Hand-over note after our visit to the nerve-implant clinic

The clinic fits people who lost a hand below the elbow and carry a nerve stimulator in the upper arm. It needs a right below-elbow myoelectric prosthesis with a multi-grip hand that also passes fingertip touch to that implant. They want 12 a year, each made for one wearer.

**What it must do**
- Carry 20 kg, hooked in the fingers or resting on the palm.
- Press with 12.5 N at each fingertip and 22 N at the thumb's tip.
- Move each digit from open to closed within 1 s, unloaded.
- Keep its grip when the power fails, yet let the other hand open it.
- Let the other hand set the wrist: a full circle either way, and a tilt of at least 20° toward the palm and 12° back.
- Let the hand come off without tools, but never by a knock.
- Report touch at all five tips from 0.5 N.

**What it must fit**
- The first wearer's limb (scan supplied): 110 mm long below the elbow, about 63 mm across near its end and 81 mm at the top. No straps. The elbow bends freely.
- Two clinic electrodes, 27 x 18 x 9.5 mm, over flexors and extensors.
- The implant, fed through the skin at 5 MHz by a coil held by a magnet. The pull must be adjustable. Coil at most 36 mm wide and 11 mm thick, 450 mm of free cord.
- The clinic's charger plug, 5.5 x 2.1 mm. Set-up is by cable.

**Limits**
- Hand: 210 mm long when open, 90 mm across the knuckles.
- Rigid arm: 550 mm from elbow end to fingertips, forearm 125 mm thick.
- Mass: 1.7 kg complete.
- Sweat, rain and splashes.

Our prosthetics and precision workshop builds it. It can't laminate fibre cloth.

---

### What 20 kg does along the arm

Hooked in four fingers, 20 kg is 50 N a finger. Resting on the palm 100 mm ahead of the hand's rear end, with the forearm level, it is 196 N on a long lever. This second case sizes the frame, wrist and socket. The tip forces size the motors.

### Where six motors go, and what holds the grip

| Choice | Taken | Rejected, and why |
|---|---|---|
| Finger motor | In the palm, behind its knuckle | In the first segment: motor and worm case need 51 mm behind the joint, the segment is 42 mm long |
| Holding without power | Single-start worm, lead angle 4.9° | Two starts: 9.7°, above the 5.9° friction angle implied by 45% efficiency, so the grip would run back |
| Overload | Tolerance ring that slips at 3.5 N m and grips again | Shear pin: the finger hangs loose until repaired |
| Wrist wiring | Six-band coaxial plug | Through cable: it winds up, so no endless turning |
| Forearm shell | Sintered nylon | Carbon laminate: the workshop can't lay it up |

Four fingers and two thumb axes share one worm set: module 0.6, 24 teeth, 10.7 mm between centres. At the clutch's slip the tooth force is 3.5 N m / 7.2 mm = 486 N. The thrust bearings carry 590 and 640 N at rest.

### A fingertip that curls from one motor

The motor turns the knuckle from 15 to 105°. A link from a fixed pin curls the end segment by some 100° meanwhile. The coupling costs force: nearly open, the tip moves as if on a 118 mm lever, so 12.5 N needs 1.48 N m.

| Axis | Needed | Drive gives, long / brief | Gearhead at the current limit | Idle speed |
|---|---|---|---|---|
| Knuckle | 1.48 N m at worst | 1.08 / 1.55 N m | 0.143 of 0.15 N m | 105°/s |
| Thumb flexion | 22 N x 80 mm = 1.76 N m | 1.77 / 1.99 N m | 0.18 of 0.45 N m | 68°/s |
| Thumb turn | positions the thumb; gaiter drag up to 0.3 N m (estimate) | 0.62 / 2.18 N m | 0.20 of 0.45 N m | 188°/s |

I keep the 10 mm finger motors, with a current limit of 1.25 A. At 1.11 A, the limit of the thumb's flexion, they would give 1.36 N m and leave 11.5 N at a nearly open tip. 1.25 A gives 1.55 N m, or 13 N, with the gearhead at 0.143 of 0.15 N m. Below a worm efficiency of 1.48 / (24 x 0.143) = 43%, close under the assumed 45%, the tip still falls short, so its force has to be tested as well as the finger motors' heat.

A hooked load at the middle joint puts 50 N x 42 mm = 2.1 N m on a long finger's clutch, below 3.5. A knock that slips the clutch pulls the link with about 290 N. Each finger can also splay by about 2.5° each way, centred by a rubber brace that closes the palm's front.

### A thumb that places itself, then grips

One drive turns a two-forked carrier through 72°. The second rides in the thumb and flexes it through 60°. A sideways load of 22 N at 104 mm makes 2.3 N m, held by the turn's worm. A chloroprene gaiter covers the root. A deep fold on the index finger's side unfolds as the thumb turns, so less of the movement comes from stretch.

### Frame and wrist

The 5 mm frame is weakest at the thumb's screw holes: 196 N x 56 mm = 11 N m on 15.6 mm of net width gives 170 MPa, about 200 with the countersinks. Two 3 mm dowels locate it on the yoke. A sideways load puts 196 x 81.2 / 15.4 = 1030 N on the front one.

The hand tilts on two shoulder screws and locks at -15, 0 and 25°. The lock bolt, 17 mm from their axis, takes 196 x 93 / 17 = 1070 N, or 87 MPa in shear.

For turning, a 25 mm spigot runs in a 20 mm long bronze bush. The palm load tilts it with 196 N x 127 mm = 25 N m about the bush's middle, which makes 15 MPa at the bush's ends. Six sprung balls index it every 30°. The wrist has no lock against turning, only 0.86 N m of detent, about 1.1 with the balls' friction, plus the loaded bush's friction. 20 kg just 6 mm off the axis makes 1.2 N m, and an oiled bush is no brake to trust. The neck needs a positive lock that the other hand opens; its strength and its room in the collar have to be worked out.

A sprung latch drops 2 mm into the spigot's groove. Pressed and released by accident, it falls on a step and still holds by 1.4 mm. The hand leaves only if it is pulled while the tab is held in.

### Forearm, limb and suction

The socket sits in a ring of the shell, 92 mm ahead of its three screws. The palm load puts 196 x 393 / 92 = 840 N on the ring and 320 N on each side screw. A one-way valve and a silicone sleeve hold the socket on the limb without straps.

### Touch, power and leads

A force-sensing resistor lies under each tip pad, pressed by a rubber puck. Its signal goes through the wrist plug to the interface board, which drives the coil. The coil's magnet sits in a screwed holder, exchanged to change the pull.

Two 2200 mAh cells in series give 7.4 V. All motors at their limits draw 4 x 1.25 + 1.11 + 2.8 = 8.91 A, or 66 W, behind a 10 A fuse. The thumb's leads cross each joint at its axis. The leads have loops, so they are plugged in the open. The socket's air hose has a loop too.

The main bought parts are gearmotors, bearings, clutch rings, wrist plug, sensors, electrodes, cells, switch with charger, valve and fasteners.

### Twelve arms a year: pieces and processes

No piece justifies an injection tool.

| Pieces | Material | Process | What it asks of the shape |
|---|---|---|---|
| Palm frame | aluminium 7075-T6 | laser-cut, drilled, reamed | flat plate |
| Drive cases, yoke, carrier | 7075-T6 | milled | the cases' worm bores step down from one side |
| Neck; wrist ring, collar | 7075-T6; 6061-T6 | turned, milled | fits in one chucking |
| Worms | 16MnCr5 | turned, case-hardened, ground | plain journals |
| Wheels | phosphor bronze | turned, hobbed | run in, to bed the throat |
| Axles, lock button | stainless 420 | turned | round; only the axles' lobes are milled |
| Links; latch; detent plate | hard 301; 304; tool steel O1 | laser-cut | flat |
| Shell, socket, covers, segments, thumb, tray | PA12 | sintered; fits reamed where needed | 1.8 to 3 mm main walls |
| Pads and grips; gaiter; brace and caps; sleeve | NBR; CR; EPDM; silicone | pressed | strips out of its mould |
| Coil housing, pod | resin | printed | flat face down |

### Building and opening it

1. Build and run in each drive, then add link, segments, sensor and pad.
2. Mount fingers, wrist and thumb base on the frame. Close the palm cover, add the thumb, plug in the controller and close the back.
3. Fit ring, valve, electronics and socket to the shell. Add the collar and click the hand in.

The electrodes' caps peel off with the shell drawn back. The cells are changed in the workshop, with the socket out.

### Check against the brief

| Target | Verdict |
|---|---|
| 20 kg | The frame, lock bolt and dowel hold a still load: 200 MPa in the frame, where 7075-T6 yields at about 500, and 87 and 146 MPa of shear, where even soft 420 steel bears about 200. Fatigue at the frame's holes has to be worked out. The nylon shell and socket, the worms' hold on a hooked load and staying on the limb are to be tested: a straight pull needs 196 N / 5200 mm² = 38 kPa of suction, less the sleeve's grip. Missed on the palm until the wrist has its turning lock: off the axis, the load can turn it and fall |
| 12.5 N at fingertips | To be tested: 1.55 N m / 118 mm = 13 N on the long fingers when nearly open, at the current limit and the assumed worm efficiency of 45%. Below 43% it is missed there |
| 22 N at thumb | To be tested: 22.1 N at the very tip, 24.8 N briefly, less what the gaiter takes. If too little is left, the current limit must rise; the gearhead has room for it, the motor's heat has to be worked out |
| Closing in 1 s | To be tested. The fingers take 0.85 s at the motors' idle speed and 7.4 V, before drag and low cells. The thumb flexes in 0.89 s without the gaiter's drag. Turning it first would take up to 0.38 s more, 1.27 s in all, so the controller runs both drives together |
| Grip without power | To be tested: the worm's margin is only 1°. If a jolted 20 kg hook makes the worms creep, each finger motor needs a brake that holds without current, which costs length in the palm |
| Opened by the other hand | To be tested: 30 N at a nearly open tip, but 60 to 90 N in a fist, depending on the direction of pull |
| Wrist setting | Tilt range met: 25° and 15°, for 20° and 12°. The turn is endless as drawn; setting it with one hand once it has its lock is to be tested, as is tilting with the hand that holds the button in |
| Tool-free release, safe from knocks | To be tested |
| Touch from 0.5 N | To be tested; the bare sensor starts at 0.2 N |
| Limb, electrodes, charger, set-up | Sizes met: socket 63 mm wide inside near its end, 81 mm at its rim, 111 mm deep; electrode windows 27.6 x 18.6 mm; jack for the 5.5 x 2.1 mm plug. Set-up is by cable, through the forearm's data port. The socket's fit on the wearer and free bending of the elbow in the sleeve are to be tested |
| Coil and cord | Sizes met: 32 mm wide (limit 36), 9.2 mm thick (limit 11), some 530 mm free (450 asked). Feeding the implant is to be tested |
| Hand 210 x 90 mm | Met: 189 x 81 mm |
| Arm 550 mm, forearm 125 mm | Met: 496 and 110 mm |
| 1.7 kg | To be weighed: budget 1.35 kg, estimate 1.5 kg |
| Sweat, rain, splashes | To be tested, with salt water for the sweat; no immersion rating |

Trade-offs I accept:
- The release fits no standard coupling.
- The bronze wheels are wear parts.
- The gaiter stretches by an estimated 40% at full reach.

The model that follows has no turning lock at the wrist yet. It can't be released before it has one, the nylon parts and the hold on the limb have borne 20 kg, a jolted hook has shown whether the fingers need brakes, and a finger drive has been tested for force and heat at 1.25 A, since a failure there would change the drive. All six motors also run briefly above their gearheads' continuous input speed: the maker has to give the limit for short runs, and if 27,000 rpm exceeds it, the gearheads must change.

design.py (build123d, millimetres) builds the pieces and their assembly, and ends with product, the parts list, where each made piece names the folder of its shop programs. Part 1 of 4:

FILE: design.py
"""Below-elbow myoelectric prosthesis with nerve-linked touch: hand, wrist, forearm, sleeve and coil."""
import math
from bisect import bisect
from functools import cache
from itertools import accumulate

from build123d import *


# ---------------------------------------------------------------- sizes
# The hand's own axes: X to the fingers, Y out of the palm, Z to the thumb.
ARM_HEIGHT = 54
HAND = Location((0, 0, ARM_HEIGHT), (0, 0, 180))
ARM = Location((0, 0, ARM_HEIGHT))
RUN = 0.05  # running clearance of machined fits
PRESS = 0.02  # interference of press fits
SEAT = 0.005  # oversize of dowels (m6)
PLAY = 0.4  # clearance of printed fits
EDGE = 0.3  # lead-in chamfer
LINE = (0.5, 0.3)  # width and depth of a seam

# Worm drive, the same in all six driven joints
# A hardened, polished worm on a wheel of hard-drawn bronze (CuSn8, yield 450 MPa). Each pair is run in under load until the worm has bedded a throat 0.1 mm deep and
# 3 mm wide in the flanks; two teeth then bear with 560 MPa at a finger's current limit and 680 MPa at the thumb's, and the clutch's 490 N bend them with 220 MPa.
# These are the peaks at a stall; the worm holds a grip without sliding. A joint uses a quarter of its wheel: pushed once through its clutch and driven back, it has fresh teeth in mesh
MODULE, TEETH, PRESSURE_ANGLE, BACKLASH = 0.6, 24, 20, 0.03
WORM_PITCH_D, WORM_FROM, WORM_TO, WORM_NECK_D, JOURNAL_PLAY = 7, -4.5, 3.6, 5.2, 0.03
WORM_D, WORM_ROOT_D = WORM_PITCH_D + 2 * MODULE, WORM_PITCH_D - 2.5 * MODULE
LEAD = math.pi * MODULE
LEAD_ANGLE = math.degrees(math.atan(MODULE / WORM_PITCH_D))
WORM_TIP = LEAD / 2 - 2.5 * MODULE * math.tan(math.radians(PRESSURE_ANGLE))
CENTRES = (MODULE * TEETH + WORM_PITCH_D) / 2
WHEEL_D, WHEEL_FACE, WHEEL_SHOULDER_D, HUB_D, HUB_LEAD_IN = MODULE * (TEETH + 2), 5.5, 12.8, 11, 0.4
HUB_GROOVE_D, HUB_GROOVE_W, HUB_GROOVE_AT = 9.4, 1.3, 5  # for an O-ring 9 x 1
# Bore, outside and length. Thrust ball bearings take the tooth force both ways, and bushes guide the worm
FRONT_BEARING, FRONT_BUSH, FRONT_SEAT = (3, 8, 3.5), (3, 5, 3), 4.3  # bearing F3-8M, 590 N at rest
REAR_BEARING, REAR_BUSH, REAR_SEAT = (4, 9, 4), (4, 9.5, 2), -5  # bearing F4-9M, 640 N at rest
FRONT_FLOOR, REAR_FLOOR, RACE_T = FRONT_SEAT + FRONT_BEARING[2], REAR_SEAT - REAR_BEARING[2], 1.1
MOTOR_FACE = REAR_FLOOR - REAR_BUSH[2]
MOTOR_D, MOTOR_PITCH, MOTOR_PILOT, MOTOR_LONG, MOTOR_SHORT, TURN_CAN = 10, 0.5, 1.4, 40, 32, (16, 18)
THUMB_HEAD_D, THUMB_HEAD_FROM, THUMB_HEAD_TO = 12, 6.8, 21  # the thumb's two gearheads, behind the motor's face
DRIVE_SLOT_W, DRIVE_SLOT_L, DRIVE_SLOT_DEPTH = 1.5, 3, 3
# Idle speed and N m an ampere of all six motors; the efficiency of the greased worm on bronze
MOTOR_RPM, MOTOR_KT, WORM_YIELD = 27000, 0.00255, 0.45
FINGER_CORELESS, CORELESS, LARGE_CORELESS = (0.08, 1, 1.25), (0.08, 1, 1.11), (0.08, 0.85, 2.8)  # idle current, rated current, the controller's limit; the large motor is allowed its limit for 2 s in a minute
# N m that a gearhead bears for long and for a moment. At the drivers' limits the fingers' give 0.14, the thumb's 0.2 (turn) and 0.18 (flexion)
SMALL_HEAD, LARGE_HEAD = (0.1, 0.15), (0.3, 0.45)
# ratio, efficiency, gearhead and motor: four fingers, the thumb's turn, the thumb's flexion
DRIVES = [*[(64, 0.75, SMALL_HEAD, FINGER_CORELESS)] * 4, (36, 0.81, LARGE_HEAD, LARGE_CORELESS), (100, 0.7, LARGE_HEAD, CORELESS)]
BOX_HALF, BARREL_R, BOX_BACK, BOX_REAR, BOX_NOSE, BOX_EDGE = 6.5, 11, -16.9, -20, 12.3, 0.5
POCKET_D, POCKET_HALF, CAP_D, WORM_ROOM_D = 15.9, 3.5, 16.6, 8.6
RELIEF_D, RELIEF_END, THREAD_END = 4.7, 11.3, MOTOR_FACE - 0.9
TONGUE_BACK, TONGUE_FACE, TONGUE_END = -5.2, 0, -42.5
TONGUE_STEP = (-34.5, 3)  # place and depth: its end is stepped down, clear of the gaiter's web
SPLAY_PIVOT, SPLAY_STOP, STOP_PIN_D, STOP_HOLE_D, DOWEL_D, PIN_D = -31.5, -39, 3, 3.65, 2.5, 2
SPLAY_RANGE = round(math.degrees((STOP_HOLE_D - STOP_PIN_D) / 2 / (SPLAY_PIVOT - SPLAY_STOP)), 1)
FOOT_FACE, FOOT_BACK, FOOT_REAR, FOOT_END = 2.5, -4.5, -16, -27
FOOT_SCREWS, FOOT_THREAD = (-15.5, -23.5), 5.8  # the second is tapped through
FOOT_TOE = (5, 3.6)  # its end is bevelled clear of the large motor
# Two dowels take the grip's twist off the foot's screws: 2.6 N m put 325 N on each, and 37 MPa on the frame's holes
FOOT_DOWELS, FOOT_DOWEL_L, FOOT_DOWEL_DEPTH = [(-19.5, -4), (-19.5, 4)], 8, 4.5
NOSE_FACE = [(BOX_NOSE, -13.8), (13.7, 1.9)]  # the connector's front, on which the open finger lands
LINK_SLOT_W, LINK_SLOT_R, LINK_SLOT_SWEEP, SLOT_CUTTER_D = 2.8, 8.55, 70, 16
WIRE_GROOVE_W, WIRE_GROOVE_DEPTH, WIRE_GROOVE_Y, SENSOR_LEAD_D, POTTING = 1.5, 1.3, -2.5, 0.8, (-19, -13)
WIRE_GROOVE = [(9.5, 8.8), (3.5, 7.3, 5), (-4, 7.3, 5), (-10, WIRE_GROOVE_Y, 5), (BOX_REAR - 1, WIRE_GROOVE_Y, 4), (BOX_REAR - 5, -7.5)]

# Axles and pivots
CHEEK_IN, CHEEK_OUT, EAR_IN, EAR_OUT = 6.65, 9.1, 5.3, 8.1
AXLE_D, AXLE_HEAD, AXLE_HEAD_D, LOBES, LOBE_REACH, LOBE_W, LOBE_RADII = 8, 0.8, 15.5, 6, 7.3, 3, (1.3, 1.3, 1.6)
# The break-away clutch: a tolerance ring between axle and wheel, without play. A knock or the other hand turns the finger in it,
# and it holds again wherever it stops; the controller finds the open end anew
CLUTCH_GROOVE_D, CLUTCH_L, CLUTCH_SLIP = 7, 10, 3.5  # N m
KNUCKLE_DISC_D, JOINT_DISC_D, DISC_T, JOINT_PIN_D = 12, 10, 1.3, 4
DISC_THREAD = 5.6
LINK_BASE, LINK_TIP, LINK_T, LINK_W, LINK_EYE_R = (11, 0), (10.6, 4.6), 2.5, 3.2, 2.3
LINK_HEAD_D, LINK_HEAD_T, TANG_HALF, LINK_WAY = 4.2, 0.8, 5.1, 1.5
# The open finger lands with two lugs on the connector, and its end segment's heel a degree later on the first segment. Homing puts 6 MPa on the lugs;
# a knock that slips the clutch puts 290 N and 240 MPa in the link, whose hard strip yields at 1000
BARREL_TIP_R, HEEL_R, HEEL_LAG, LUG_R = 6.4, 8.3, 1, 14.2

# Fingers: first segment, end segment to the centre of its tip, link
LONG, SHORT = (42, 29, 42.5), (35, 22, 35.5)
KNUCKLE_Y, KNUCKLE_TOP, KNUCKLE_PITCH, KNUCKLE_RANGE = 16, 37, 20, (15, 105)  # at 15 degrees a finger continues the slope of the hand's back
FINGERS = {"index": (112, 2, 29, LONG), "middle": (115, 6, 32, LONG), "ring": (111, 10, 38, LONG), "little": (108, 14, 47, SHORT)}
GRIP_T, FORK_SEAM, PAD_FROM, PAD_FLOOR, RIB_PITCH, RIB_DEPTH = 0.9, 9.6, 14.5, 0.8, 2.4, 0.5
SENSOR_D, SENSOR_T, SENSOR_AHEAD, WIRE_WAY_D, WIRE_WAY_Y = 7.6, 0.4, 0.7, 1.8, -3.3
# The sensor lies flat from head to tail on a sunk bed, and its lead is soldered over a well at the tail's end. A puck on the pad's hollowed back presses its middle
TAIL_L, TAIL_W, BED_DEPTH, WELL, PUCK_D, PAD_HOLLOW = 12, 5.4, 1.6, (3, 4.2), 4.5, (9.6, 0.3)

# Thumb
THUMB_AXIS, CARRIER_REACH, CARRIER_EAR_R = (44, 13.5, 21), 24, CHEEK_OUT
THUMB_TURN, THUMB_TURN_RANGE, THUMB_FLEX, THUMB_FLEX_RANGE = 13, (13, 85), 23, (5, 65)
KEY_GRIP, OPPOSED = 27, 68
THUMB_ROWS = [(13, -19, 6.4, -10.2, 10.2, 3.2), (27, -18.5, 6.2, -10.4, 10.4, 2.7), (41, -18, 4, -10.4, 10.4, 2.3), (53, -17, 2.8, -9.6, 9.6, 2.3)]
THUMB_TIP_ROWS = [THUMB_ROWS[-1], (62, -14.8, 3.2, -8.8, 8.8, 2.3), (70, -12.5, 3.6, -8, 8, 2.3), (80, -11.2, 3.6, -7.5, 7.5, 2.3)]
THUMB_SEAM, THUMB_PAD_FROM, THUMB_PAD_FLOOR, THUMB_SENSOR = THUMB_ROWS[-1][0], 61, -1.5, 73.5
SPIGOT, SPIGOT_R, SPIGOT_L, SPIGOT_Y, THUMB_WIRE_Y, THUMB_WALL = (8.4, 11.6), 3.2, 7, -8.6, -2.5, 3.2
# The motor's lead leaves the middle of its back, at whatever angle the motor stops, turns in a slot through the spigot and runs back beside the can
LEAD_TURN, LEAD_TURN_W, LEAD_WAY = [(-10.4, -0.3), (-7.4, -3.4)], 2.6, (-8.6, -1.2)
MOUND_ROWS = [(x, top, bottom, -half, half, *fullness) for x, top, bottom, half, *fullness in (
    (-36, 12, 28, 5, 2.3, 2.2), (-30, 5, 32, 10, 2.5, 2.2), (-22, -5.6, 36, 13, 2.7, 2.4), (-13, -16.8, 38, 14.2, 2.8, 3.2), (-5, -20, 35, 14.1, 3.4, 4), (3, -20.3, 22.7, 13.6, 3.4, 4),
    (9, -20.3, 11.7, 12.7, 3.3, 3.4), (15, -20.4, 7.9, 11.8, 3.2, 3.2), (23, -20.1, 7.7, 11.8, 2.85, 2.85), (33, -19.6, 6.9, 11.8, 2.5, 2.5))]
GAITER_T, MEMBRANE_T, CELL_PITCH, CELL_WALL, CELLS_FROM = 1.2, 0.9, 7.2, 0.8, (-0.3, -0.6, 0.75)  # the wall is thinned to the membrane in the cells, whose pattern is laid on from that side
# The mouth and the four ribs: place along the thumb, lean and skew
MOUTH, RIBS = (28, 6, 9), [(23, 13, 11), (15.2, 15, 12), (7.8, 16, 15), (-0.6, 18, 15)]
RIB_W, RIB_H, MOUTH_BEAD = 3.5, 1.1, (2.2, 0.6)  # the bead's width, and how far it is stretched on the thumb, over 5%
MOUTH_BARB = (1.2, 0.4)  # width and height of the thumb's ridge, against which the gaiter draws its bead
# The web: a deep fold of the gaiter that hangs in the palm round the thumb's root, seen from the palm's side and from the thumb's; it passes round the index finger's motor
WEB_SIDE = [(29, 60), (29, 40, 4), (35, 35.2, 4), (52.5, 35.2, 1), (52.5, 27, 1.7), (58.8, 27, 1.7), (60, 33, 6), (66, 41.2, 8), (70, 44, 4), (76, 45, 2), (76, 60)]
WEB_PLAN = [(28, 12), (31, 0, 4), (52, 0, 10), (60, 5.5, 10), (77, 9.5), (77, 40), (51, 40), (49, 18)]
WEB_T, WEB_RIM, WEB_DRAFT = 0.9, 44, 7  # its wall, the height at which its plan holds, and the draft of its back wall
MOTOR_ROOM = (12.4, 2.2, 1.5, 1)  # diameter, reach behind the motor, edge radius, and the rise of its coned end
LAP_EDGE, STUDS, STUD = [(0, -3.8), (28, -3.8, 10), (32, -5.5, 10), (54, -5.5, 14), (62, -0.5, 14), (82, 5)], [(11, -1.2), (33, -3.2), (42, -3.2), (51, -3.1), (60, 1.6), (71, 5.2)], (2.2, 3.4, 1.2)  # a stud's shank, head and head's height
SEAM_RIB, APRON_RIBS, WRIST_HEM, APRON_CELL = (1.4, 0.6), [[(18, 18), (18, -19)], [(26, 15.5), (54, 15.5)]], 2.4, 0.25  # width and height of the hem and the ribs on the apron; the depth of its cells

# Palm. Foam strips close the covers' seam, the brace its front, the gaiter the thumb's opening and a boot the wrist's mouth
PALM_ROWS = [(6, -25.5, 25.5, -25.5, 25.5, 2, 2), (20, -25, 25.3, -26, 33, 2.45, 2.2), (36, -22.5, 25.5, -26, 41, 2.6, 2.6), (55, -18.5, 25.5, -26.5, 46, 3, 3.5), (75, -13.5, 26, -27.5, 48.2, 3.6, 5.6),
             (92, -7, 26.2, -29, 48, 4, 6), (106, -3.5, 25, -31, 47, 4, 4.5)]
COVER_T, SEAM_SLOPE, SKIN_T = 1.8, 0.11, 1.4
SEAM_GAP, GASKET, GASKET_BREAK = 0.7, (1.6, 1), (28.5, 75)
BASE_D, BASE_L, BASE_WALL, BASE_MOUTH, BASE_GROOVE = 54, 9, 2, (40, -2, 4), (6, 6.6, 0.4)
BOOT_T, BOOT_D, BOOT_FOLD, BEAD_W, BEAD_D, NECK_BEAD_D = 0.6, 46, 9.6, 2, 50.6, 36
BRACE_EDGE, BRACE_GRIP, BRACE_SQUEEZE = [(84, -34), (91, 15), (88, 54)], 0.4, 0.3
GAITER_EDGE = [(80, 56), (80, 41.6, 3), (70, 41, 5), (62, 33, 8), (61, 20, 12), (56, 10.5, 8), (41, 7.5, 14), (33, -6, 14), (30, -34)]
PAD_LINES, PAD_HOLES = (83, 71, 59, 46), [(79, 29), (79, 8), (64, 12), (44, 2), (67, 35)]
FRAME_Y, FRAME_T = KNUCKLE_Y + TONGUE_FACE, 5
FRAME_OUTLINE = [(16, -8.5, 3), (50, -12.5, 30), (66, -17.5, 20), (83.3, -21.8, 3), (88.8, -2, 20), (90.6, 20, 20), (88, 43, 3), (69, 42.4, 3), (60, 26, 10), (57, 9.5, 3), (16, 8.5, 3)]
YOKE_SCREWS, PALM_SCREWS = [(22.6, -4.5), (22.6, 4.5), (28.4, 0)], PAD_HOLES[0:3:2]
# Two dowels take the hand's twist off the yoke's screws: 20 kg put 1030 N on the front one, 150 MPa of shear, and 70 MPa on its holes
YOKE_DOWELS, YOKE_DOWEL_D, YOKE_DOWEL_L = [(18.8, 0), (34.2, 0)], 3, 10
PALM_HEAD, PIVOT_D, PIVOT_HEAD = FRAME_Y + 8, 5.5, (8.5, 2.4)  # splay and wrist turn on DIN 923 screws M4
COVER_SCREWS, COVER_SEAT = [(15.5, -18), (29.5, 24.5)], 11
BACK_SCREWS, BACK_SEAT, BACK_YOKE_SCREW = [(84, 29.2), (82, -7.2)], -4.7, (30, 0)
BOARD_CENTRE, BOARD_SIZE, BOARD_Y, BOARD_T = (56.5, 9), (43, 54), -5.8, 1
BOARD_HOLES, BUTTON_X, BUTTON_PITCH, SWITCH_H = [(-18, -22), (-18, 22), (3, 0)], 50, 11, 2.5
PANEL_SIZE = (38, 15)
# The controller's sockets: its X and Y, and the angle that the mouth faces. The fingers' and the sensors' lie under it, and each has room for its plug
MOTOR_SOCKETS = [(10.5, 20.3, 180), (10.5, 8.3, 180), (10.5, -8.3, 180), (10.5, -20.3, 180), (-7, -21, 270), (-7.5, 22, 90)]
SENSOR_SOCKETS = [(17.6, 22, 0), (17.6, 8, 0), (17.6, -10, 0), (17.6, -22, 0), (17.6, 14.5, 0)]
POWER_SOCKET, SIGNAL_SOCKET = (-16.6, 11.2, 180), (-14, -0.2, 180)

# Wrist. It flexes freely only while the button is held
FLEX_X, FLEX_LOCKS, YOKE_HALF, NECK_EAR_OUT = 7, (-15, 0, 25), 8.95, 13
LOCK_R, LOCK_ANGLE, LOCK_D, LOCK_WAIST, LOCK_SLOT, LOCK_TAIL, LOCK_PUSH = 17, -18, 4, 2.3, 2.5, 2.5, 4.6
NECK_D, NECK_WAIST_D, NECK_FRONT, NECK_STEP, NECK_LINES = 38, 36.5, 1, -4, (7.3, 10)
LOCK_FOOT, LOCK_FLOOR, STEM_D, STEM_TOP = 5, -8, 5, 19.2
BUTTON_AT, KEY_SIZE, KEY_TOP, KEY_EDGE, SCOOP = (18.8, -3.8), (9.6, 4.4), 33, 0.5, (10.4, 28.6, 22)  # the scoop's width, floor and end
PISTON_D, PISTON_TOP, PISTON_GROOVE_D, PISTON_GROOVE_AT, BUTTON_BUSH_D, BARREL_D, BARREL_FOOT = 10, 26.4, 8.4, 25, 12, 14.2, 19.4  # for an O-ring 8 x 1, greased, in a plain bush 10 x 12 x 7
EAR_OUTLINE = [(NECK_FRONT, -26), (NECK_FRONT, -13.5, 5.2), (25, -13.5, 5), (29.2, -2.5, 16), (28.2, 6.6, 4.3), (NECK_FRONT, 10, 5.2), (NECK_FRONT, 26)]
LOWER_EAR_END, NECK_BLANK_END = 14, 29
YOKE_BACK, YOKE_END, YOKE_NOSE, YOKE_WIRE_W, YOKE_WIRE_END, YOKE_THREAD = -9.5, 33.5, 36.8, 5, 18, 6
COLLAR_D, COLLAR_FROM, COLLAR_TO, COLLAR_SCREW_X, COLLAR_SCREW_ANGLE, COLLAR_HEAD_D, COLLAR_THREAD = 52, 12, 24, 20, 22, 6.3, 7
# Quick release: a sprung latch with a keyhole drops 2 mm into a groove of the neck's spigot. Its tab lies sunk in a notch of the collar's far side, where a fingertip
# reaches it and an edge doesn't. Pressed and let go, the latch drops unloaded on the groove's wider step and still holds by 1.4 mm: the hand comes off only if it is
# pulled while the tab is held in, and a push seats it again
LATCH_AT, LATCH_T, LATCH_D, LATCH_HOLE_D, LATCH_LEAD_IN, LATCH_GROOVE_D, LATCH_STEP = 14, 3, 34, 25.6, 2, 21, (22.2, 0.5)
LATCH_SHUT, LATCH_TRAVEL, LATCH_ANGLE, TAB_W, TAB_END = 2.3, 2.4, 180 - COLLAR_SCREW_ANGLE, 12, 25.5
LATCH_SPRING_FROM, LATCH_SPRING_TO, LATCH_SPRING_ROOM = -22.5, -14, 6
WRIST_BUSH, RING_FROM, SPIGOT_END, SPIGOT_ROOM_D = (25, 28, 20), LATCH_AT + LATCH_T + 0.1, 40, 25.4
BUSH_OVERSIZE = 0.04  # ISO 2795, outside r7. Pressed into its H7 seat on an m5 mandrel, it closes to 25 H7 and leaves the spigot 0.05 to 0.07 of play
SEAL_D, SEAL_W = 27.4, 2  # for an O-ring 25 x 1.5
BUSH_END = RING_FROM + WRIST_BUSH[2]
RING_NOSE_D, RING_D, RING_END, RING_FLOOR, RING_BOSS_D, RING_BOSS_END = 46, 48, 40, 41.6, 30, 52
RING_KEY, RING_HOLES = (30, 34, 0.6), (12, 18.5, 6, 14)  # the epoxy's groove; number, circle's radius, diameter and depth of the lightening holes
DETENT_R, DETENTS, DIMPLE_D, BALL_D, BALL_LIP = 9.5, 12, 3, 4, (3.8, 0.35)
PLATE_D, PLATE_T, PLATE_HEX, DIMPLE_HOLE_D, KEY_L = 24.5, 1.4, 14.4, 1.5, 1.3
BALLS = [polar(DETENT_R, angle) for angle in range(0, 360, 60)]  # six at 15 N each hold 1.1 N m
BALL_X = SPIGOT_END + PLATE_T - DIMPLE_D / 2 + BALL_D / math.sqrt(2)
COAX_D, COAX_PIN_D, COAX_FROM, COAX_THREAD, NECK_BORE = 12, 7, 21, 12, 8
WASHER, COAX_HEAD = (13, 24, 2.5), 6  # ISO 7089 M12
COAX_BACK = RING_BOSS_END + WASHER[2] + COAX_HEAD

# Forearm, in the product's axes
SHELL_T = 2.5
SHELL_ROWS = [(COLLAR_TO, -27, 26.5, 27.3, 80.7, 2), (40, -32.5, 26.5, 24.5, 83.5, 2), (60, -37, 28.5, 21, 87, 2), (100, -46, 33, 14.5, 93.5, 2), (130, -51, 35, 11, 97, 2), (160, -55, 37.5, 7.5, 100.5, 2),
              (190, -58, 40.5, 4.5, 103.5, 2), (220, -61, 45, 1, 107, 2), (245, -62, 48, 0, 108.5, 2), (275, -60, 48, 2.5, 109.5, 2), (312, -56.5, 45, 12, 112, 2)]
SHELL_RIM = [(272, 125), (274, 102, 12), (291, 85, 40), (307, 68, 22), (307, 40, 40), (300, -5)]
SLEEVE_T, SLEEVE_MOUTH, SLEEVE_RISE = 3, (436, 136), 35
SLEEVE_ROWS = [(264, -51, 39, 11, 103, 2), (282, -52.5, 40.5, 12, 106, 2), (300, -52.5, 39.5, 14, 108, 2), (320, -49, 36, 18.5, 110, 2), (340, -48, 36, 26, 121, 2), (358, -48, 37, 37, 132, 2), (372, -50, 39.5, 45, 146, 2),
               (400, -49, 39.5, 63, 162, 2), (435, -49, 40.5, 88, 189, 2), (476, -49, 41, 113, 214, 2)]
SOCKET_T, SOCKET_DOME = 3, 24
SOCKET_ROWS = [(188, -36, 22, 25, 83, 2), (226, -41.5, 28, 19.5, 89, 2), (246, -45.5, 33, 16, 95, 2), (264, -48.6, 36.6, 13.4, 100.6, 2), (282, -50.1, 38.1, 14.4, 103.6, 2), (302, -49.8, 36.8, 16.8, 105.5, 2)]
SOCKET_SCREW_X, SOCKET_CENTRE = 293, (-6, 57)
# angle about the forearm from -y, the screw head's distance from the centre
SOCKET_SCREWS = [(-4, 52.3), (184, 51.9), (270, 49.7)]
SOCKET_BOSS_D, SOCKET_BOSS_TOP, SOCKET_INSERT_L = 10, -4.9, 5
# The socket's closed end sits with a tapered flange in a ring of the shell, 92 mm ahead of the screws: 20 kg at the palm
# put 840 N on the ring and 320 N on each side screw
FLANGE_AT, FLANGE_D, FLANGE_L, FLANGE_T, FLANGE_TAPER, FLANGE_PLAY = (198, -8.5, 54), 85, 6, 3, 10, 0.1
FLANGE_NOTCHES, NOTCH_FROM = [(45, 9), (135, 9), (-9, 15)], 31  # angle and width, for the leads and the valve
DRAIN_AT, DRAIN_D = (245, -7, 0), 3
ELECTRODE, ELECTRODE_X, ELECTRODE_ANGLES, ELECTRODE_LEG = (27, 18, 9.5), 231, (24, 156), (3, 7, 5.5)
ELECTRODE_RIM, ELECTRODE_STROKE, HOOD_T, LEAD_HOLE = (47, 24), 0.8, 1.4, (-9, 0.9)  # the hole grips a lead of 1 mm
RIM_GROOVE, CAP_SQUEEZE, CAP_TAB = (4.6, 5.8, 0.6), 0.15, (7, 10)  # the groove's foot, top and depth; the tab's length and width
VALVE_AT, VALVE_SEAT_D = (195, -53.8, 46.8), 8
DISH_AT, DISH_TILT, DISH_RADII, DISH_BLEND = (191, -52.4, 45), 8, (33, 16), 9  # the hollow's lowest point, its tilt downward, its radii along and across the arm, and its blend into the shell
VALVE_SHANK, NIPPLE_D, NIPPLE_BORE, SOCKET_PORT = 10, 3.6, 1.6, (182, -7, 42)
BAY_X, BAY_Y, BAY_SIZE, BAY_FLOOR, TRAY_T = 134.5, -10, (58, 40), 85, 2
TRAY_Y, TRAY_SIZE, TRAY_SCREWS, LEDGE = -8, (76, 46), [(x, y) for x in (-33.5, 33.5) for y in (-3.5, 9.5)], (5, 1.5)
TRAY_HOLE_D = 2.6  # ISO 273, coarse
SWITCH_AT, SWITCH_SIZE, PORT_AT, PORT_SIZE, PORT_SCREWS = (133, 1.5), (36, 9, 6.5), (134.5, -15), (20, 8, 4), 13.5
JACK_X, JACK_D, JACK_BORE = 17.5, 8, (5.6, 9)  # for a barrel plug 5.5 x 2.1, from above
GROMMET, LEDGE_SLOTS, TRAY_CORNER = (7, 4), [(-3, 7), (-22, -15.5)], (109.4, -23)
CASE_SCREWS = [(BAY_X + x, -11) for x in (-26.5, 26.5)]
CELL, CELL_ROOM, CELL_X, DOOR_LUG = (78, 43, 7), (79, 44, 15.4), 96.5, 26
CELL_PAD = (60, 30, 2)  # squeezed 30%, it leaves the cells room to swell
CORD_GRIP, CORD_STOP = (170.5, 4.5, 77.7), (4, 3)
CASE_SIZE, CASE_T, CASE_ROOM = (64, 41), 1.6, 13
INTERFACE_SIZE, INTERFACE_HOLES, INTERFACE_Z = (46, 36), [(-19, -14), (10, 14)], 75.5
INTERFACE_SOCKETS = {"wrist power": (-18, 9.5, 180), "wrist signals": (-13, -3, 180), "flexor": (18.8, -12.5, 0), "extensor": (18.8, 5.5, 0), "coil": (18.8, 12.5, 0),
                     "supply": (-0.5, 13, 270), "data": (0, -9, 270)}
CASE_TOP = BAY_FLOOR - TRAY_T
CELL_TOP = CASE_TOP - CASE_ROOM - CASE_T

# Coil and pod
COIL_AT, COIL_TURN, COIL_D, COIL_INNER_D, COIL_H = (348.5, -128), -24, 32, 21.4, 4.3
BOSS_D, BOSS_Y, BOSS_H, MAGNET, COIL_BASE_T = 14, 0.5, 7.5, (8, 3), 0.8
TAIL_OUTLINE, TAIL_BLEND, COIL_EDGE = [(9.4, -10), (5.3, -22.8, 6)], 12, 2.3
WINDOW_ENDS, SPOKE_DIMPLE = (-24, 58), (10.5, 4, 0.7)  # the angles of a window's two round ends; the dimple's place, diameter and depth
LOBE_ROWS, LOBE_END = [(0, 5.6, 7.4), (4.5, 5.3, 7.4), (8.5, 7, 7.4), (12, 7.4, 7.3), (21.8, 6.6, 6.9)], 6.8  # place along the tail, half width and height
HOLDER_D, HOLDER_FROM, HOLDER_TO, BASE_RING = 12, 1.2, 9.2, (22.6, 30.4)
WINDING, CORD_D, CORD_Z = (24.5, 28.5, 1.8), 2, 3.4
POD_AT, POD_SIZE, RELIEF_L = (209, -102), (21, 8.6, 6.8), 9
FERRITE = (4.6, 12)

# Countersunk head of ISO 10642 and clearance hole, by thread
HEAD_D, CLEAR_D = {2: 4.5, 2.5: 5.6, 3: 6.7}, {2: 2.2, 2.5: 2.7, 3: 3.2}
TAPPING_PILOT = 1.7


# ---------------------------------------------------------------- drawing aids
def polar(r, angle, centre=(0, 0)):
    return centre[0] + r * math.cos(math.radians(angle)), centre[1] + r * math.sin(math.radians(angle))


def path(points, closed=False):
    """Lines through points (u, v) or (u, v, corner radius)."""
    corners, spots = [], [Vector(p[0], p[1]) for p in points]
    for k, (p, b) in enumerate(zip(points, spots)):
        if len(p) < 3:
            corners.append([b])
            continue
        u, v = (spots[k - 1] - b).normalized(), (spots[(k + 1) % len(spots)] - b).normalized()
        half = math.radians(u.get_angle(v)) / 2
        reach = p[2] / math.tan(half)
        corners.append([b + u * reach, b + (u + v).normalized() * (p[2] / math.sin(half) - p[2]), b + v * reach])
    edges = []
    for k, corner in enumerate(corners):
        if len(corner) == 3:
            edges.append(Edge.make_three_point_arc(*corner))
        if closed or k < len(corners) - 1:
            edges.append(Edge.make_line(corner[-1], corners[(k + 1) % len(corners)][0]))
    return Wire(edges)


def outline(points):
    face = Face(path(points, closed=True))
    return face if face.normal_at().Z > 0 else -face


def band(points, width):
    """A strip of even width with round ends along a path."""
    face = Face(path(points).offset_2d(width / 2))
    return face if face.normal_at().Z > 0 else -face


def prism(face, low, high, plane=Plane.XY):
    return Solid.extrude(plane.offset(low) * face, plane.z_dir * (high - low))


def block(x0, x1, y0, y1, z0, z1):
    return Solid.make_box(x1 - x0, y1 - y0, z1 - z0, Plane((x0, y0, z0)))


def rod(at, along, d, length):
    return Solid.make_cylinder(d / 2, length, Plane(at, z_dir=along))


def tube(inner, outer, low, high):
    return rod((0, 0, low), (0, 0, 1), outer, high - low) - rod((0, 0, low - 1), (0, 0, 1), inner, high - low + 2)


def countersink(at, along, size, depth, head=None):
    """The room of a countersunk screw whose head's top lies at the point."""
    r, hole = (head or HEAD_D[size]) / 2, CLEAR_D[size] / 2
    profile = outline([(0, -2), (r, -2), (r, 0), (hole, r - hole), (hole, depth), (0, depth)])
    return Plane(at, z_dir=along) * Solid.revolve(Plane.XZ * profile, 360, Axis.Z)


def cut(*tools):
    add(list(tools), mode=Mode.SUBTRACT)


def turned(profile):
    """The half section (radius, z) of a piece that is turned about Z."""
    return Plane.XZ * outline(profile)


def along_x(profile):
    """The half section (radius, x) of a piece that is turned about X."""
    return outline([(p[1], p[0], *p[2:]) for p in profile])


def hexagon(across):
    return outline([polar(across / math.sqrt(3), 60 * k) for k in range(6)])


def oblong(w, h, r, centre=(0, 0)):
    return outline([(centre[0] + i * w / 2, centre[1] + j * h / 2, r) for i, j in ((-1, -1), (1, -1), (1, 1), (-1, 1))])


def section(x, y0, y1, z0, z1, *fullness):
    """The outline across X at x. Its fullness is 2 for an ellipse; a second one holds for the side of y1."""
    y, z, edges = (y0 + y1) / 2, (z0 + z1) / 2, []
    power = lambda t: 2 / fullness[-1 if t < math.pi / 2 else 0]
    for way in (1, -1):
        turns = [k * math.pi / 400 for k in range(401)]
        fine = [Vector(x, y + (y1 - y) * math.copysign(abs(math.cos(t)) ** power(t), math.cos(t)), z + way * (z1 - z) * (math.sin(t) ** power(t) if 0 < k < 400 else 0)) for k, t in enumerate(turns)]
        run = [0, *accumulate((b - a).length for a, b in zip(fine, fine[1:]))]
        spots = [(bisect(run, s := run[-1] * k / 12) - 1, s) for k in range(1, 12)]
        points = [fine[0], *(fine[i] + (fine[i + 1] - fine[i]) * ((s - run[i]) / (run[i + 1] - run[i])) for i, s in spots), fine[-1]]
        edges.append(Edge.make_spline(points, [Vector(0, 0, k * way * run[-1] / 12) for k in (1, -1)], parameters=list(range(13)), scale=False))
    return Wire(edges)


def dome(row, depth):
    """Rows that close an end over that depth."""
    x, y0, y1, z0, z1, n = row
    y, z = (y0 + y1) / 2, (z0 + z1) / 2
    return [(x + depth * (1 - math.sqrt(1 - f * f)), y + (y0 - y) * f, y + (y1 - y) * f, z + (z0 - z) * f, z + (z1 - z) * f, n) for f in (0.12, 0.2, 0.3, 0.4, 0.5, 0.6, 0.7, 0.8, 0.87, 0.93, 0.97, 1)]


def even(rows, count):
    """Rows at even steps, on curves through the given ones that never overshoot."""
    steps = [math.hypot(b[0] - a[0], max(abs(v - u) for u, v in zip(a[1:5], b[1:5]))) for a, b in zip(rows, rows[1:])]
    rates = [[(v - u) / h for u, v in zip(a, b)] for a, b, h in zip(rows, rows[1:], steps)]
    slopes = [rates[0], *([2 * p * q / (p + q) if p * q > 0 else 0 for p, q in zip(a, b)] for a, b in zip(rates, rates[1:])), rates[-1]]
    out = []
    for i in range(count):
        s, k = i * sum(steps) / (count - 1), 0
        while k < len(steps) - 1 and s > steps[k]:
            s, k = s - steps[k], k + 1
        t, h = s / steps[k], steps[k]
        out.append(tuple((1 + 2 * t) * (1 - t) ** 2 * a + t * (1 - t) ** 2 * h * p + t * t * (3 - 2 * t) * b + t * t * (t - 1) * h * q for a, b, p, q in zip(rows[k], rows[k + 1], slopes[k], slopes[k + 1])))
    return out


def row_at(rows, x):
    return (x, *min(even(rows, 400), key=lambda r: abs(r[0] - x))[1:])


def body(rows, wall=0.0, start=0, end=0, past=0.0):
    """A smooth solid along X through rows (x, y0, y1, z0, z1, n), set in by wall. start, end: the depth of a dome there; an open end runs on by past."""
    slope = lambda k, i: ((b := rows[min(k + 1, len(rows) - 1)])[i] - (a := rows[max(k - 1, 0)])[i]) / (b[0] - a[0])
    rows = [(r[0], *(r[i] + wall * math.hypot(1, slope(k, i)) * (1 if i % 2 else -1) for i in range(1, 5)), *r[5:]) for k, r in enumerate(rows)]
    for way, depth in ((1, start), (-1, end)):
        first, *rest = rows[::way]
        first = (first[0] + way * (wall if depth else -past), *first[1:])
        rows = ((dome(first, way * (depth - wall)) if depth else [first]) + rest)[::way]
    return Solid.make_loft([section(*r) for r in even(rows, 22)])


def strike(solid, start, way):
    """The first point where a ray meets a solid, and the normal there."""
    hits = solid.find_intersection_points(Axis(start, way))
    return min(hits, key=lambda hit: (hit[0] - Vector(start)).dot(Vector(way)))


# ---------------------------------------------------------------- worm drive
def gearbox_outline(knuckle):
    face, back, rear, end = (TONGUE_FACE, TONGUE_BACK, BOX_REAR, TONGUE_END) if knuckle else (FOOT_FACE, FOOT_BACK, FOOT_REAR, FOOT_END)
    front = [(*NOSE_FACE[1], 2.7), (9, 4)] if knuckle else [(BOX_NOSE, -7.5, 6), (BARREL_R - 0.2, 0)]
    toe = [(end, back, 1)] if knuckle else [(end, back + FOOT_TOE[1], 1), (end + FOOT_TOE[0], back, 3)]
    with BuildSketch() as sketch:
        Circle(BARREL_R)
        add(outline([(0, face), (end, face, 1), *toe, (rear, back, 1.6), (rear, BOX_BACK, 1), (8.6, BOX_BACK, 4), (*NOSE_FACE[0], 2.5), *front]))
        fillet(sketch.vertices().sort_by_distance((-BARREL_R, face))[0], 1.6)
    return sketch.sketch


def link_slot():
    reach = LINK_SLOT_R + SLOT_CUTTER_D / 2
    with BuildSketch() as sketch:
        SlotArc(Edge.make_circle(reach, start_angle=0, end_angle=LINK_SLOT_SWEEP), SLOT_CUTTER_D)
    return sketch.sketch.face()


# The worm's bore from the motor's side: each diameter and where it ends
WORM_BORE = [(MOTOR_D, THREAD_END), (REAR_BUSH[1], REAR_FLOOR), (REAR_BEARING[1] + 0.1, REAR_SEAT + 0.5), (WORM_ROOM_D, FRONT_SEAT - 0.3), (FRONT_BEARING[1] + 0.1, FRONT_FLOOR),
             (FRONT_BUSH[1], FRONT_FLOOR + FRONT_BUSH[2]), (RELIEF_D, RELIEF_END)]


def gearbox(knuckle):
    """The sealed case of a worm drive. The worm lies along X, the wheel on Z."""
    with BuildPart() as part:
        extrude(gearbox_outline(knuckle), amount=BOX_HALF, both=True)
        chamfer([edge for edge in part.edges() if abs(edge.center().Z) > 1], BOX_EDGE)
        # wheel pocket, hub bore and the cap's seat
        cut(rod((0, 0, -POCKET_HALF), (0, 0, 1), POCKET_D, 20), rod((0, 0, POCKET_HALF), (0, 0, 1), CAP_D, 20), rod((0, 0, -10), (0, 0, 1), HUB_D, 20))
        cut(Pos(0, 0, -POCKET_HALF - HUB_LEAD_IN) * Solid.make_cone(HUB_D / 2, HUB_D / 2 + HUB_LEAD_IN, HUB_LEAD_IN))  # lead-in for the lower O-ring
        # motor thread, seats of bushes and bearings, and the worm's room
        for d, end in WORM_BORE:
            cut(rod((BOX_REAR - 3, -CENTRES, 0), (1, 0, 0), d, end - BOX_REAR + 3))
        if knuckle:
            cut(prism(link_slot(), -LINK_SLOT_W / 2, LINK_SLOT_W / 2), rod((*LINK_BASE, -10), (0, 0, 1), DOWEL_D - PRESS, 20))
            # the touch sensor's lead runs under the cheek
            cut(prism(band(WIRE_GROOVE, WIRE_GROOVE_W), -10, WIRE_GROOVE_DEPTH - BOX_HALF))
            # splay pivot and its stop
            cut(*(rod((x, TONGUE_FACE, 0), (0, -1, 0), d, 6) for x, d in ((SPLAY_PIVOT, 4), (SPLAY_STOP, STOP_HOLE_D))))
            cut(block(TONGUE_END - 1, TONGUE_STEP[0], TONGUE_BACK - 1, TONGUE_FACE + 1, BOX_HALF - TONGUE_STEP[1], 10))
        else:
            blind, through = ((x, FOOT_FACE, 0) for x in FOOT_SCREWS)
            cut(rod(blind, (0, -1, 0), 2.5, FOOT_THREAD), rod(blind, (0, -1, 0), 2.05, FOOT_THREAD + 0.8), rod(through, (0, -1, 0), 2.5, FOOT_FACE - FOOT_BACK + 1))
            cut(*(rod((x, FOOT_FACE, z), (0, -1, 0), d, FOOT_DOWEL_DEPTH + more) for x, z in FOOT_DOWELS for d, more in ((DOWEL_D - PRESS, 0.5), (DOWEL_D - 0.2, 1.1))))
    return part.part


def make_knuckle_connector():
    return gearbox(True)


def make_thumb_gearbox():
    return gearbox(False)


def gear_cap_profile():
    r, bore = CAP_D / 2 + PRESS, HUB_D / 2
    return [(bore + EDGE, POCKET_HALF), (r - EDGE, POCKET_HALF), (r, POCKET_HALF + EDGE), (r, BOX_HALF), (bore, BOX_HALF), (bore, POCKET_HALF + EDGE)]


def make_gear_cap():
    with BuildPart() as part:
        revolve(turned(gear_cap_profile()), Axis.Z)
    return part.part


def worm_profile():
    front, rear, neck = (FRONT_BUSH[0] - JOURNAL_PLAY) / 2, (REAR_BUSH[0] - JOURNAL_PLAY) / 2, WORM_NECK_D / 2
    back, tip = MOTOR_FACE + 0.2, FRONT_FLOOR + FRONT_BUSH[2] - 0.1
    return [(0, back), (rear - 0.15, back), (rear, back + 0.15), (rear, REAR_SEAT), (neck, REAR_SEAT), (neck, WORM_FROM), (WORM_D / 2, WORM_FROM), (WORM_D / 2, WORM_TO),
            (neck, WORM_TO), (neck, FRONT_SEAT - RUN), (front, FRONT_SEAT - RUN), (front, tip - EDGE), (front - EDGE, tip), (0, tip)]


def drive_slot(play=0.0):
    half = (DRIVE_SLOT_L - DRIVE_SLOT_W) / 2
    return band([(0, -half), (0, half)], DRIVE_SLOT_W - play)


def make_worm():
    """One right-hand start; its lead angle under 5 degrees holds the grip without current."""
    r0, r1 = WORM_ROOT_D / 2, WORM_D / 2 + 0.1
    flare = (r1 - r0) * math.tan(math.radians(PRESSURE_ANGLE))
    groove = turned([(r0, -WORM_TIP / 2), (r1, -WORM_TIP / 2 - flare), (r1, WORM_TIP / 2 + flare), (r0, WORM_TIP / 2)])
    turn = Solid.sweep(groove, Wire([Edge.make_helix(LEAD, LEAD, WORM_PITCH_D / 2)]), is_frenet=True)
    with BuildPart() as part:
        revolve(turned(worm_profile()), Axis.Z)
        for k in range(-3, 3):
            cut(Pos(0, 0, k * LEAD) * turn)
        cut(prism(drive_slot(), MOTOR_FACE, MOTOR_FACE + DRIVE_SLOT_DEPTH))
    return part.part


def make_worm_bush():
    """Guides the worm's rear journal, and passes its thrust on to the gearmotor's nose"""
    bore, outer, length = REAR_BUSH
    with BuildPart() as part:
        with BuildSketch():
            Circle((outer - RUN) / 2)
            Circle(bore / 2, mode=Mode.SUBTRACT)
        extrude(amount=length)
    return part.part


def wheel_profile():
    hub, groove, end = (HUB_D - RUN) / 2, HUB_GROOVE_D / 2, CHEEK_IN - RUN
    half = [(WHEEL_D / 2, WHEEL_FACE / 2), (WHEEL_SHOULDER_D / 2, WHEEL_FACE / 2), (WHEEL_SHOULDER_D / 2, POCKET_HALF - RUN), (hub, POCKET_HALF - RUN), (hub, HUB_GROOVE_AT - HUB_GROOVE_W / 2),
            (groove, HUB_GROOVE_AT - HUB_GROOVE_W / 2), (groove, HUB_GROOVE_AT + HUB_GROOVE_W / 2), (hub, HUB_GROOVE_AT + HUB_GROOVE_W / 2), (hub, end - EDGE), (hub - EDGE, end),
            (AXLE_D / 2 + EDGE, end), (AXLE_D / 2, end - EDGE)]
    return [(r, -z) for r, z in half[::-1]] + half


def tooth_gap():
    pitch, angle = MODULE * TEETH / 2, math.radians(PRESSURE_ANGLE)
    base, involute = pitch * math.cos(angle), lambda a: math.tan(a) - a
    half = lambda r: math.degrees((LEAD / 2 + BACKLASH) / (2 * pitch) - involute(angle) + involute(math.acos(min(base / r, 1))))
    root, radii = pitch - 1.25 * MODULE, (base, pitch + 0.1, WHEEL_D / 2 + 0.1)
    left, right = ([polar(r, side * half(r)) for r in radii] for side in (1, -1))
    feet = [polar(root, side * half(base)) for side in (1, -1)]
    return Wire([Edge.make_line(feet[0], left[0]), Edge.make_three_point_arc(*left), Edge.make_line(left[2], right[2]), Edge.make_three_point_arc(*right[::-1]), Edge.make_line(right[0], feet[1]), Edge.make_line(feet[1], feet[0])])


def make_worm_wheel():
    """Drawn as hobbed, with helical teeth: the hobber can't sink a throat, so the worm beds one"""
    reach = WHEEL_FACE / 2 + 0.2
    twist = math.degrees(reach * math.tan(math.radians(LEAD_ANGLE)) / (MODULE * TEETH / 2))
    gap = Solid.make_loft([Pos(0, 0, side * reach) * Rot(0, 0, side * twist) * tooth_gap() for side in (-1, 1)], ruled=True)
    with BuildPart() as part:
        revolve(turned(wheel_profile()), Axis.Z)
        cut(*(Rot(0, 0, (k + 0.5) * 360 / TEETH) * gap for k in range(TEETH)))
    return part.part


def lobes(play=0.0):
    reach, half, step = LOBE_REACH + play / 2, (LOBE_W + play) / 2, 360 // LOBES
    lobe = [Vector(reach, -half), Vector(reach, half), Vector(half / math.tan(math.radians(step / 2)), half)]
    return outline([((p := corner.rotate(Axis.Z, turn)).X, p.Y, r) for turn in range(0, 360, step) for corner, r in zip(lobe, LOBE_RADII)])


def axle_profile():
    r, groove, half, head, end = (AXLE_D - RUN) / 2, CLUTCH_GROOVE_D / 2, CLUTCH_L / 2 + 0.1, AXLE_HEAD_D / 2, CHEEK_OUT - DISC_T
    return [(0, -CHEEK_OUT), (head, -CHEEK_OUT), (head, AXLE_HEAD - CHEEK_OUT), (r, AXLE_HEAD - CHEEK_OUT), (r, -half), (groove, -half), (groove, half), (r, half), (r, end - EDGE), (r - EDGE, end), (0, end)]


def make_drive_axle():
    """The wheel drives it through the tolerance ring in its groove; the lobes under its head drive the cheek"""
    top = (0, 0, CHEEK_OUT - DISC_T)
    with BuildPart() as part:
        revolve(turned(axle_profile()), Axis.Z)
        add(prism(lobes(), AXLE_HEAD - CHEEK_OUT, -CHEEK_IN))
        cut(rod(top, (0, 0, -1), 2, DISC_THREAD), rod(top, (0, 0, -1), 1.6, DISC_THREAD + 1))
    return part.part


def axle_rooms():
    """What a pair of cheeks gives up to the axle and its disc."""
    return [rod((0, 0, CHEEK_OUT - DISC_T), (0, 0, 1), KNUCKLE_DISC_D + PLAY, 3), rod((0, 0, AXLE_HEAD - CHEEK_OUT), (0, 0, -1), AXLE_HEAD_D + PLAY, 3),
            prism(lobes(RUN), -10, 0), rod((0, 0, 0), (0, 0, 1), AXLE_D, 10)]


def disc_profile(d):
    r, hole, head = d / 2, CLEAR_D[2] / 2, HEAD_D[2] / 2
    return [(hole, -DISC_T), (r, -DISC_T), (r, -EDGE), (r - EDGE, 0), (head, 0), (hole, hole - head)]


def make_knuckle_disc():
    with BuildPart() as part:
        revolve(turned(disc_profile(KNUCKLE_DISC_D)), Axis.Z)
    return part.part


def make_joint_disc():
    with BuildPart() as part:
        revolve(turned(disc_profile(JOINT_DISC_D)), Axis.Z)
    return part.part


def joint_pin_profile():
    r, head, end = (JOINT_PIN_D - RUN) / 2, JOINT_DISC_D / 2, EAR_OUT - DISC_T
    return [(0, -EAR_OUT), (head, -EAR_OUT), (head, AXLE_HEAD - EAR_OUT), (r, AXLE_HEAD - EAR_OUT), (r, end - EDGE), (r - EDGE, end), (0, end)]

def make_joint_pin():
    top = (0, 0, EAR_OUT - DISC_T)
    with BuildPart() as part:
        revolve(turned(joint_pin_profile()), Axis.Z)
        cut(rod(top, (0, 0, -1), 2, DISC_THREAD), rod(top, (0, 0, -1), 1.6, DISC_THREAD + 1))
    return part.part


def link_pin_profile():
    r, head = (PIN_D + PRESS) / 2, LINK_HEAD_D / 2
    return [(0, -TANG_HALF), (head, -TANG_HALF), (head, LINK_HEAD_T - TANG_HALF), (r, LINK_HEAD_T - TANG_HALF), (r, TANG_HALF - EDGE), (r - EDGE, TANG_HALF), (0, TANG_HALF)]


def make_link_pin():
    """Knurled under the head, where it grips the nylon; the knurl isn't drawn"""
    with BuildPart() as part:
        revolve(turned(link_pin_profile()), Axis.Z)
    return part.part


# ---------------------------------------------------------------- fingers
def link_holes(length):
    return [(0, DOWEL_D + 0.1), (length, PIN_D + 0.1)]


def link_outline(length):
    """Bowed round the wheel at one end and round the middle joint's pin at the other."""
    with BuildSketch() as sketch:
        add(band([(0, 0), (6, -3, 6), (length - 20, -2.8, 8), (length - 12.5, 1.4, 8), (length, 0)], LINK_W))
        with Locations((0, 0), (length, 0)):
            Circle(LINK_EYE_R)
    return sketch.sketch


def link(length):
    with BuildPart() as part:
        extrude(link_outline(length), amount=LINK_T / 2, both=True)
        for x, d in link_holes(length):
            with Locations((x, 0, 0)):
                Cylinder(d / 2, LINK_T, mode=Mode.SUBTRACT)
    return part.part


def make_link():
    return link(LONG[2])


def make_short_link():
    return link(SHORT[2])


@cache
def first_body(length, wall=0.0):
    rows = [(-13, -11, 11, -CHEEK_OUT, CHEEK_OUT, 7), (4, -11.7, 10.6, -CHEEK_OUT, CHEEK_OUT, 7), (14, -11.7, 10, -9, 9, 5), (length / 2 + 3, -9.8, 9.2, -8.6, 8.6, 3.8),
            (length - 7, -7.8, 8, -EAR_OUT, EAR_OUT, 5), (length + 9, -7, 7, -EAR_OUT, EAR_OUT, 7)]
    return body(rows, wall)


def grip_zone(length, gap=0.0):
    points = [(19 + gap, -6.5 + gap), (18.5 + gap, -1, 5), (13.5 + gap, 5, 5), (12 + gap, 13), (12 + gap, 22), (length - 15.5 - gap, 22), (length - 15.5 - gap, 13), (length - 15 - gap, 6, 5), (length - 11 - gap, 0, 5), (length - 9 - gap, -6.5 + gap)]
    return prism(outline(points), -12, 12)


def linkage(sizes, flexion):
    """The middle joint, the link's far pin and the end segment's angle, all in the connector's axes."""
    first, _, length = sizes
    joint = polar(first, flexion)
    span, crank = math.dist(joint, LINK_BASE), math.hypot(*LINK_TIP)
    toward = math.degrees(math.atan2(LINK_BASE[1] - joint[1], LINK_BASE[0] - joint[0]) - math.acos((span**2 + crank**2 - length**2) / (2 * span * crank)))
    return joint, polar(crank, toward, joint), toward - math.degrees(math.atan2(LINK_TIP[1], LINK_TIP[0]))


def stop_lugs(length):
    """On both sides of the link. They lie flat on the connector's front when the finger is open, and pass outside its nose as it closes."""
    ahead = Rot(0, 0, -KNUCKLE_RANGE[0]) * prism(outline([*NOSE_FACE, (30, NOSE_FACE[1][1]), (30, NOSE_FACE[0][1])]), -10, 10)
    lug = (first_body(length) & ahead & prism(outline([(9, -13), (9, -8), (15.8, -8), (15.8, -13)]), -10, 10)) - rod((0, 0, -10), (0, 0, 1), 2 * LUG_R, 20)
    return (lug - block(0, 20, -20, 0, -LINK_WAY - 0.1, LINK_WAY + 0.1)).solids()


def first_segment(sizes):
    length, landing = sizes[0], linkage(sizes, KNUCKLE_RANGE[0])[2] - KNUCKLE_RANGE[0] - HEEL_LAG
    with BuildPart() as part:
        add(first_body(length))
        # round cheeks at the knuckle, round ears at the middle joint
        with BuildSketch():
            Circle(BARREL_R - 0.3)
            add(outline([(0, -BARREL_R + 0.3), (12, -14), (length - 12, -12), (length, -6.9), (length, 6.9), (length - 12, 11), (12, 13), (0, BARREL_R - 0.3)]))
            with Locations((length, 0)):
                Circle(6.9)
        extrude(amount=12, both=True, mode=Mode.INTERSECT)
        cut(grip_zone(length) - first_body(length, GRIP_T))
        # forks for the knuckle's barrel and for the end segment; the link's way between them
        cut(prism(outline([(-15, 15), (6.5, 15), (6.5, 9.3), (12.3, 7.1, 4), (14.3, 2, 4), (15, -15), (-15, -15)]), -CHEEK_IN, CHEEK_IN))
        cut(prism(outline([(length + 10, 14), (length - 12.5, 14), (length - 11.5, 2, 4), (length - 7.5, -3, 4), (length - 7.5, -14), (length + 10, -14)]), -EAR_IN, EAR_IN))
        cut(prism(outline([(12, -11), (15.5, -9.7), (length - 6, -4.6), (length - 6, 6), (12, 6)]), -EAR_IN, EAR_IN))
        cut(prism(outline([(length - 26, 5), (length - 15.5, 9.3), (length - 15.5, 14), (length - 6, 14), (length - 6, 5)]), -LINK_WAY, LINK_WAY))
        # ledges on both sides of the link: the end segment's heel lands on them before the link reaches dead centre
        ledge = outline([*(polar(-r, landing, (length, 0)) for r in (12, BARREL_TIP_R + PLAY)), (length - BARREL_TIP_R - PLAY, 2.8), (length - 12, 4)])
        add([prism(ledge, LINK_WAY + 0.1, EAR_IN + 0.5), prism(ledge, -EAR_IN - 0.5, -LINK_WAY - 0.1), *stop_lugs(length)])
        cut(block(FORK_SEAM, FORK_SEAM + LINE[0], 6, 14, -12, 12) - first_body(length, LINE[1]))  # the seam across the fork's root
        cut(*axle_rooms())
        recess = JOINT_DISC_D + PLAY
        cut(rod((length, 0, EAR_OUT - DISC_T), (0, 0, 1), recess, 3), rod((length, 0, AXLE_HEAD - EAR_OUT), (0, 0, -1), recess, 3), rod((length, 0, -10), (0, 0, 1), JOINT_PIN_D, 20))
    return part.part


def make_first_segment():
    return first_segment(LONG)


def make_short_first_segment():
    return first_segment(SHORT)


def finger_grip(length):
    """A rubber saddle with slanted ribs on its flanks."""
    grooves = [prism(outline([(x + 3.6, -2), (x + 4.4, -2), (x + 0.8, 5.5), (x, 5.5)]), -12, 12) for x in range(16, length - 15, 2)]
    with BuildPart() as part:
        add(first_body(length, -0.35) & grip_zone(length, 0.1))
        cut(first_body(length, GRIP_T), *(Compound(grooves) - first_body(length)).solids())
    return part.part


def make_finger_grip():
    return finger_grip(LONG[0])


def make_short_finger_grip():
    return finger_grip(SHORT[0])


@cache
def end_body(length, wall=0.0):
    rows = [(-8, -6.6, 6.6, -6, 6, 4), (4, -8, 7, -6.1, 6.1, 3.6), (12, -8, 7, -6.3, 6.3, 3), (length - 6, -7, 6.6, -6.5, 6.5, 2.5), (length + 6.5, -6, 6.2, -6.3, 6.3, 2.3)]
    return body(rows, wall, end=7.5)


def sensor_rooms(x, floor):
    """The bed of a touch sensor at x, and the well of its solder joints. The tail's end lies under a low roof where the pad doesn't reach."""
    half, bed, end, (length, depth) = (TAIL_W + PLAY) / 2, floor - BED_DEPTH, x - TAIL_L - PLAY / 2, WELL
    return [rod((x, floor, 0), (0, -1, 0), SENSOR_D + PLAY, BED_DEPTH), block(end, x, bed, bed + 1, -half, half),
            block(max(end, PAD_FROM), x, bed, floor, -half, half), block(end, end + length, floor - depth, bed, 0.6 - half, half - 0.6)]


def end_segment(length):
    sensor = length + SENSOR_AHEAD
    with BuildPart() as part:
        add(end_body(length))
        with BuildSketch():
            Circle(BARREL_TIP_R)
            add(outline([(0, -BARREL_TIP_R), (10, -11), (50, -11), (50, 9), polar(14, 34), (0, 0)]))
        extrude(amount=12, both=True, mode=Mode.INTERSECT)
        add(prism(outline([(-4, 0), (-HEEL_R, 0), (0.3 - HEEL_R, -2, 1), (-4, -4)]), -TANG_HALF, TANG_HALF))  # heel
        add(rod((*LINK_TIP, -TANG_HALF), (0, 0, 1), 5.8, 2 * TANG_HALF))
        # the tang between the ears, the link's slot and the pad's seat
        tang = outline([(-9, -9), (5.5, -9), (7.6, -2, 7), (10, 1.2, 3), (PAD_FROM - 0.6, 1.6, 1), (PAD_FROM - 0.6, 10), (-9, 10)])
        cut(prism(tang, TANG_HALF, 9), prism(tang, -9, -TANG_HALF))
        cut(prism(outline([(-9, -9), (-3.5, -9), (-3, -4.3), (4, -4.3), (9, 0.6), (PAD_FROM - 1.1, 1.6), (PAD_FROM - 0.9, 10), (-9, 10)]), -LINK_WAY, LINK_WAY))
        cut(block(PAD_FROM, 50, PAD_FLOOR, 10, -9, 9))
        cut(rod((0, 0, -9), (0, 0, 1), JOINT_PIN_D + 0.1, 18), rod((*LINK_TIP, -9), (0, 0, 1), PIN_D - RUN, 18), rod((*LINK_TIP, TANG_HALF - LINK_HEAD_T), (0, 0, 1), LINK_HEAD_D + PLAY, 2))
        # the sensor's bed and the way of its lead
        cut(*sensor_rooms(sensor, PAD_FLOOR))
        cut(prism(band([(sensor - TAIL_L + 1, WIRE_WAY_Y), (2, WIRE_WAY_Y)], WIRE_WAY_D), -WIRE_WAY_D / 2, WIRE_WAY_D / 2))
    return part.part


def make_end_segment():
    return end_segment(LONG[1])


def make_short_end_segment():
    return end_segment(SHORT[1])


def pad(outer, inner, start, end, floor, sensor):
    """The palm side of a fingertip, with chevron grooves, the sensor's puck and a tongue that locates it over the tail."""
    vee = lambda x: outline([(x, 0), (x - 4.5, 10), (x - 3.7, 10), (x + 0.8, 0), (x - 3.7, -10), (x - 4.5, -10)])
    grooves = [prism(vee(start + 4.2 + k * RIB_PITCH), -12, -floor - 1.2, Plane.XZ) for k in range(int((end - start - 5.5) / RIB_PITCH))]
    with BuildPart() as part:
        add(outer & block(start + 0.1, end + 5, floor, 12, -12, 12))
        cut(*(Compound(grooves) - inner).solids())
        cut(rod((sensor, floor, 0), (0, 1, 0), *PAD_HOLLOW))
        add([rod((sensor, floor - BED_DEPTH + SENSOR_T, 0), (0, 1, 0), PUCK_D, 2), block(sensor - 7.6, sensor - 5.4, floor - 1, floor + 1, -TAIL_W / 2, TAIL_W / 2)])
    return part.part


def make_tip_pad():
    return pad(end_body(LONG[1], -0.2), end_body(LONG[1], RIB_DEPTH - 0.2), PAD_FROM, LONG[1] + 6.5, PAD_FLOOR, LONG[1] + SENSOR_AHEAD)


def make_short_tip_pad():
    return pad(end_body(SHORT[1], -0.2), end_body(SHORT[1], RIB_DEPTH - 0.2), PAD_FROM, SHORT[1] + 6.5, PAD_FLOOR, SHORT[1] + SENSOR_AHEAD)
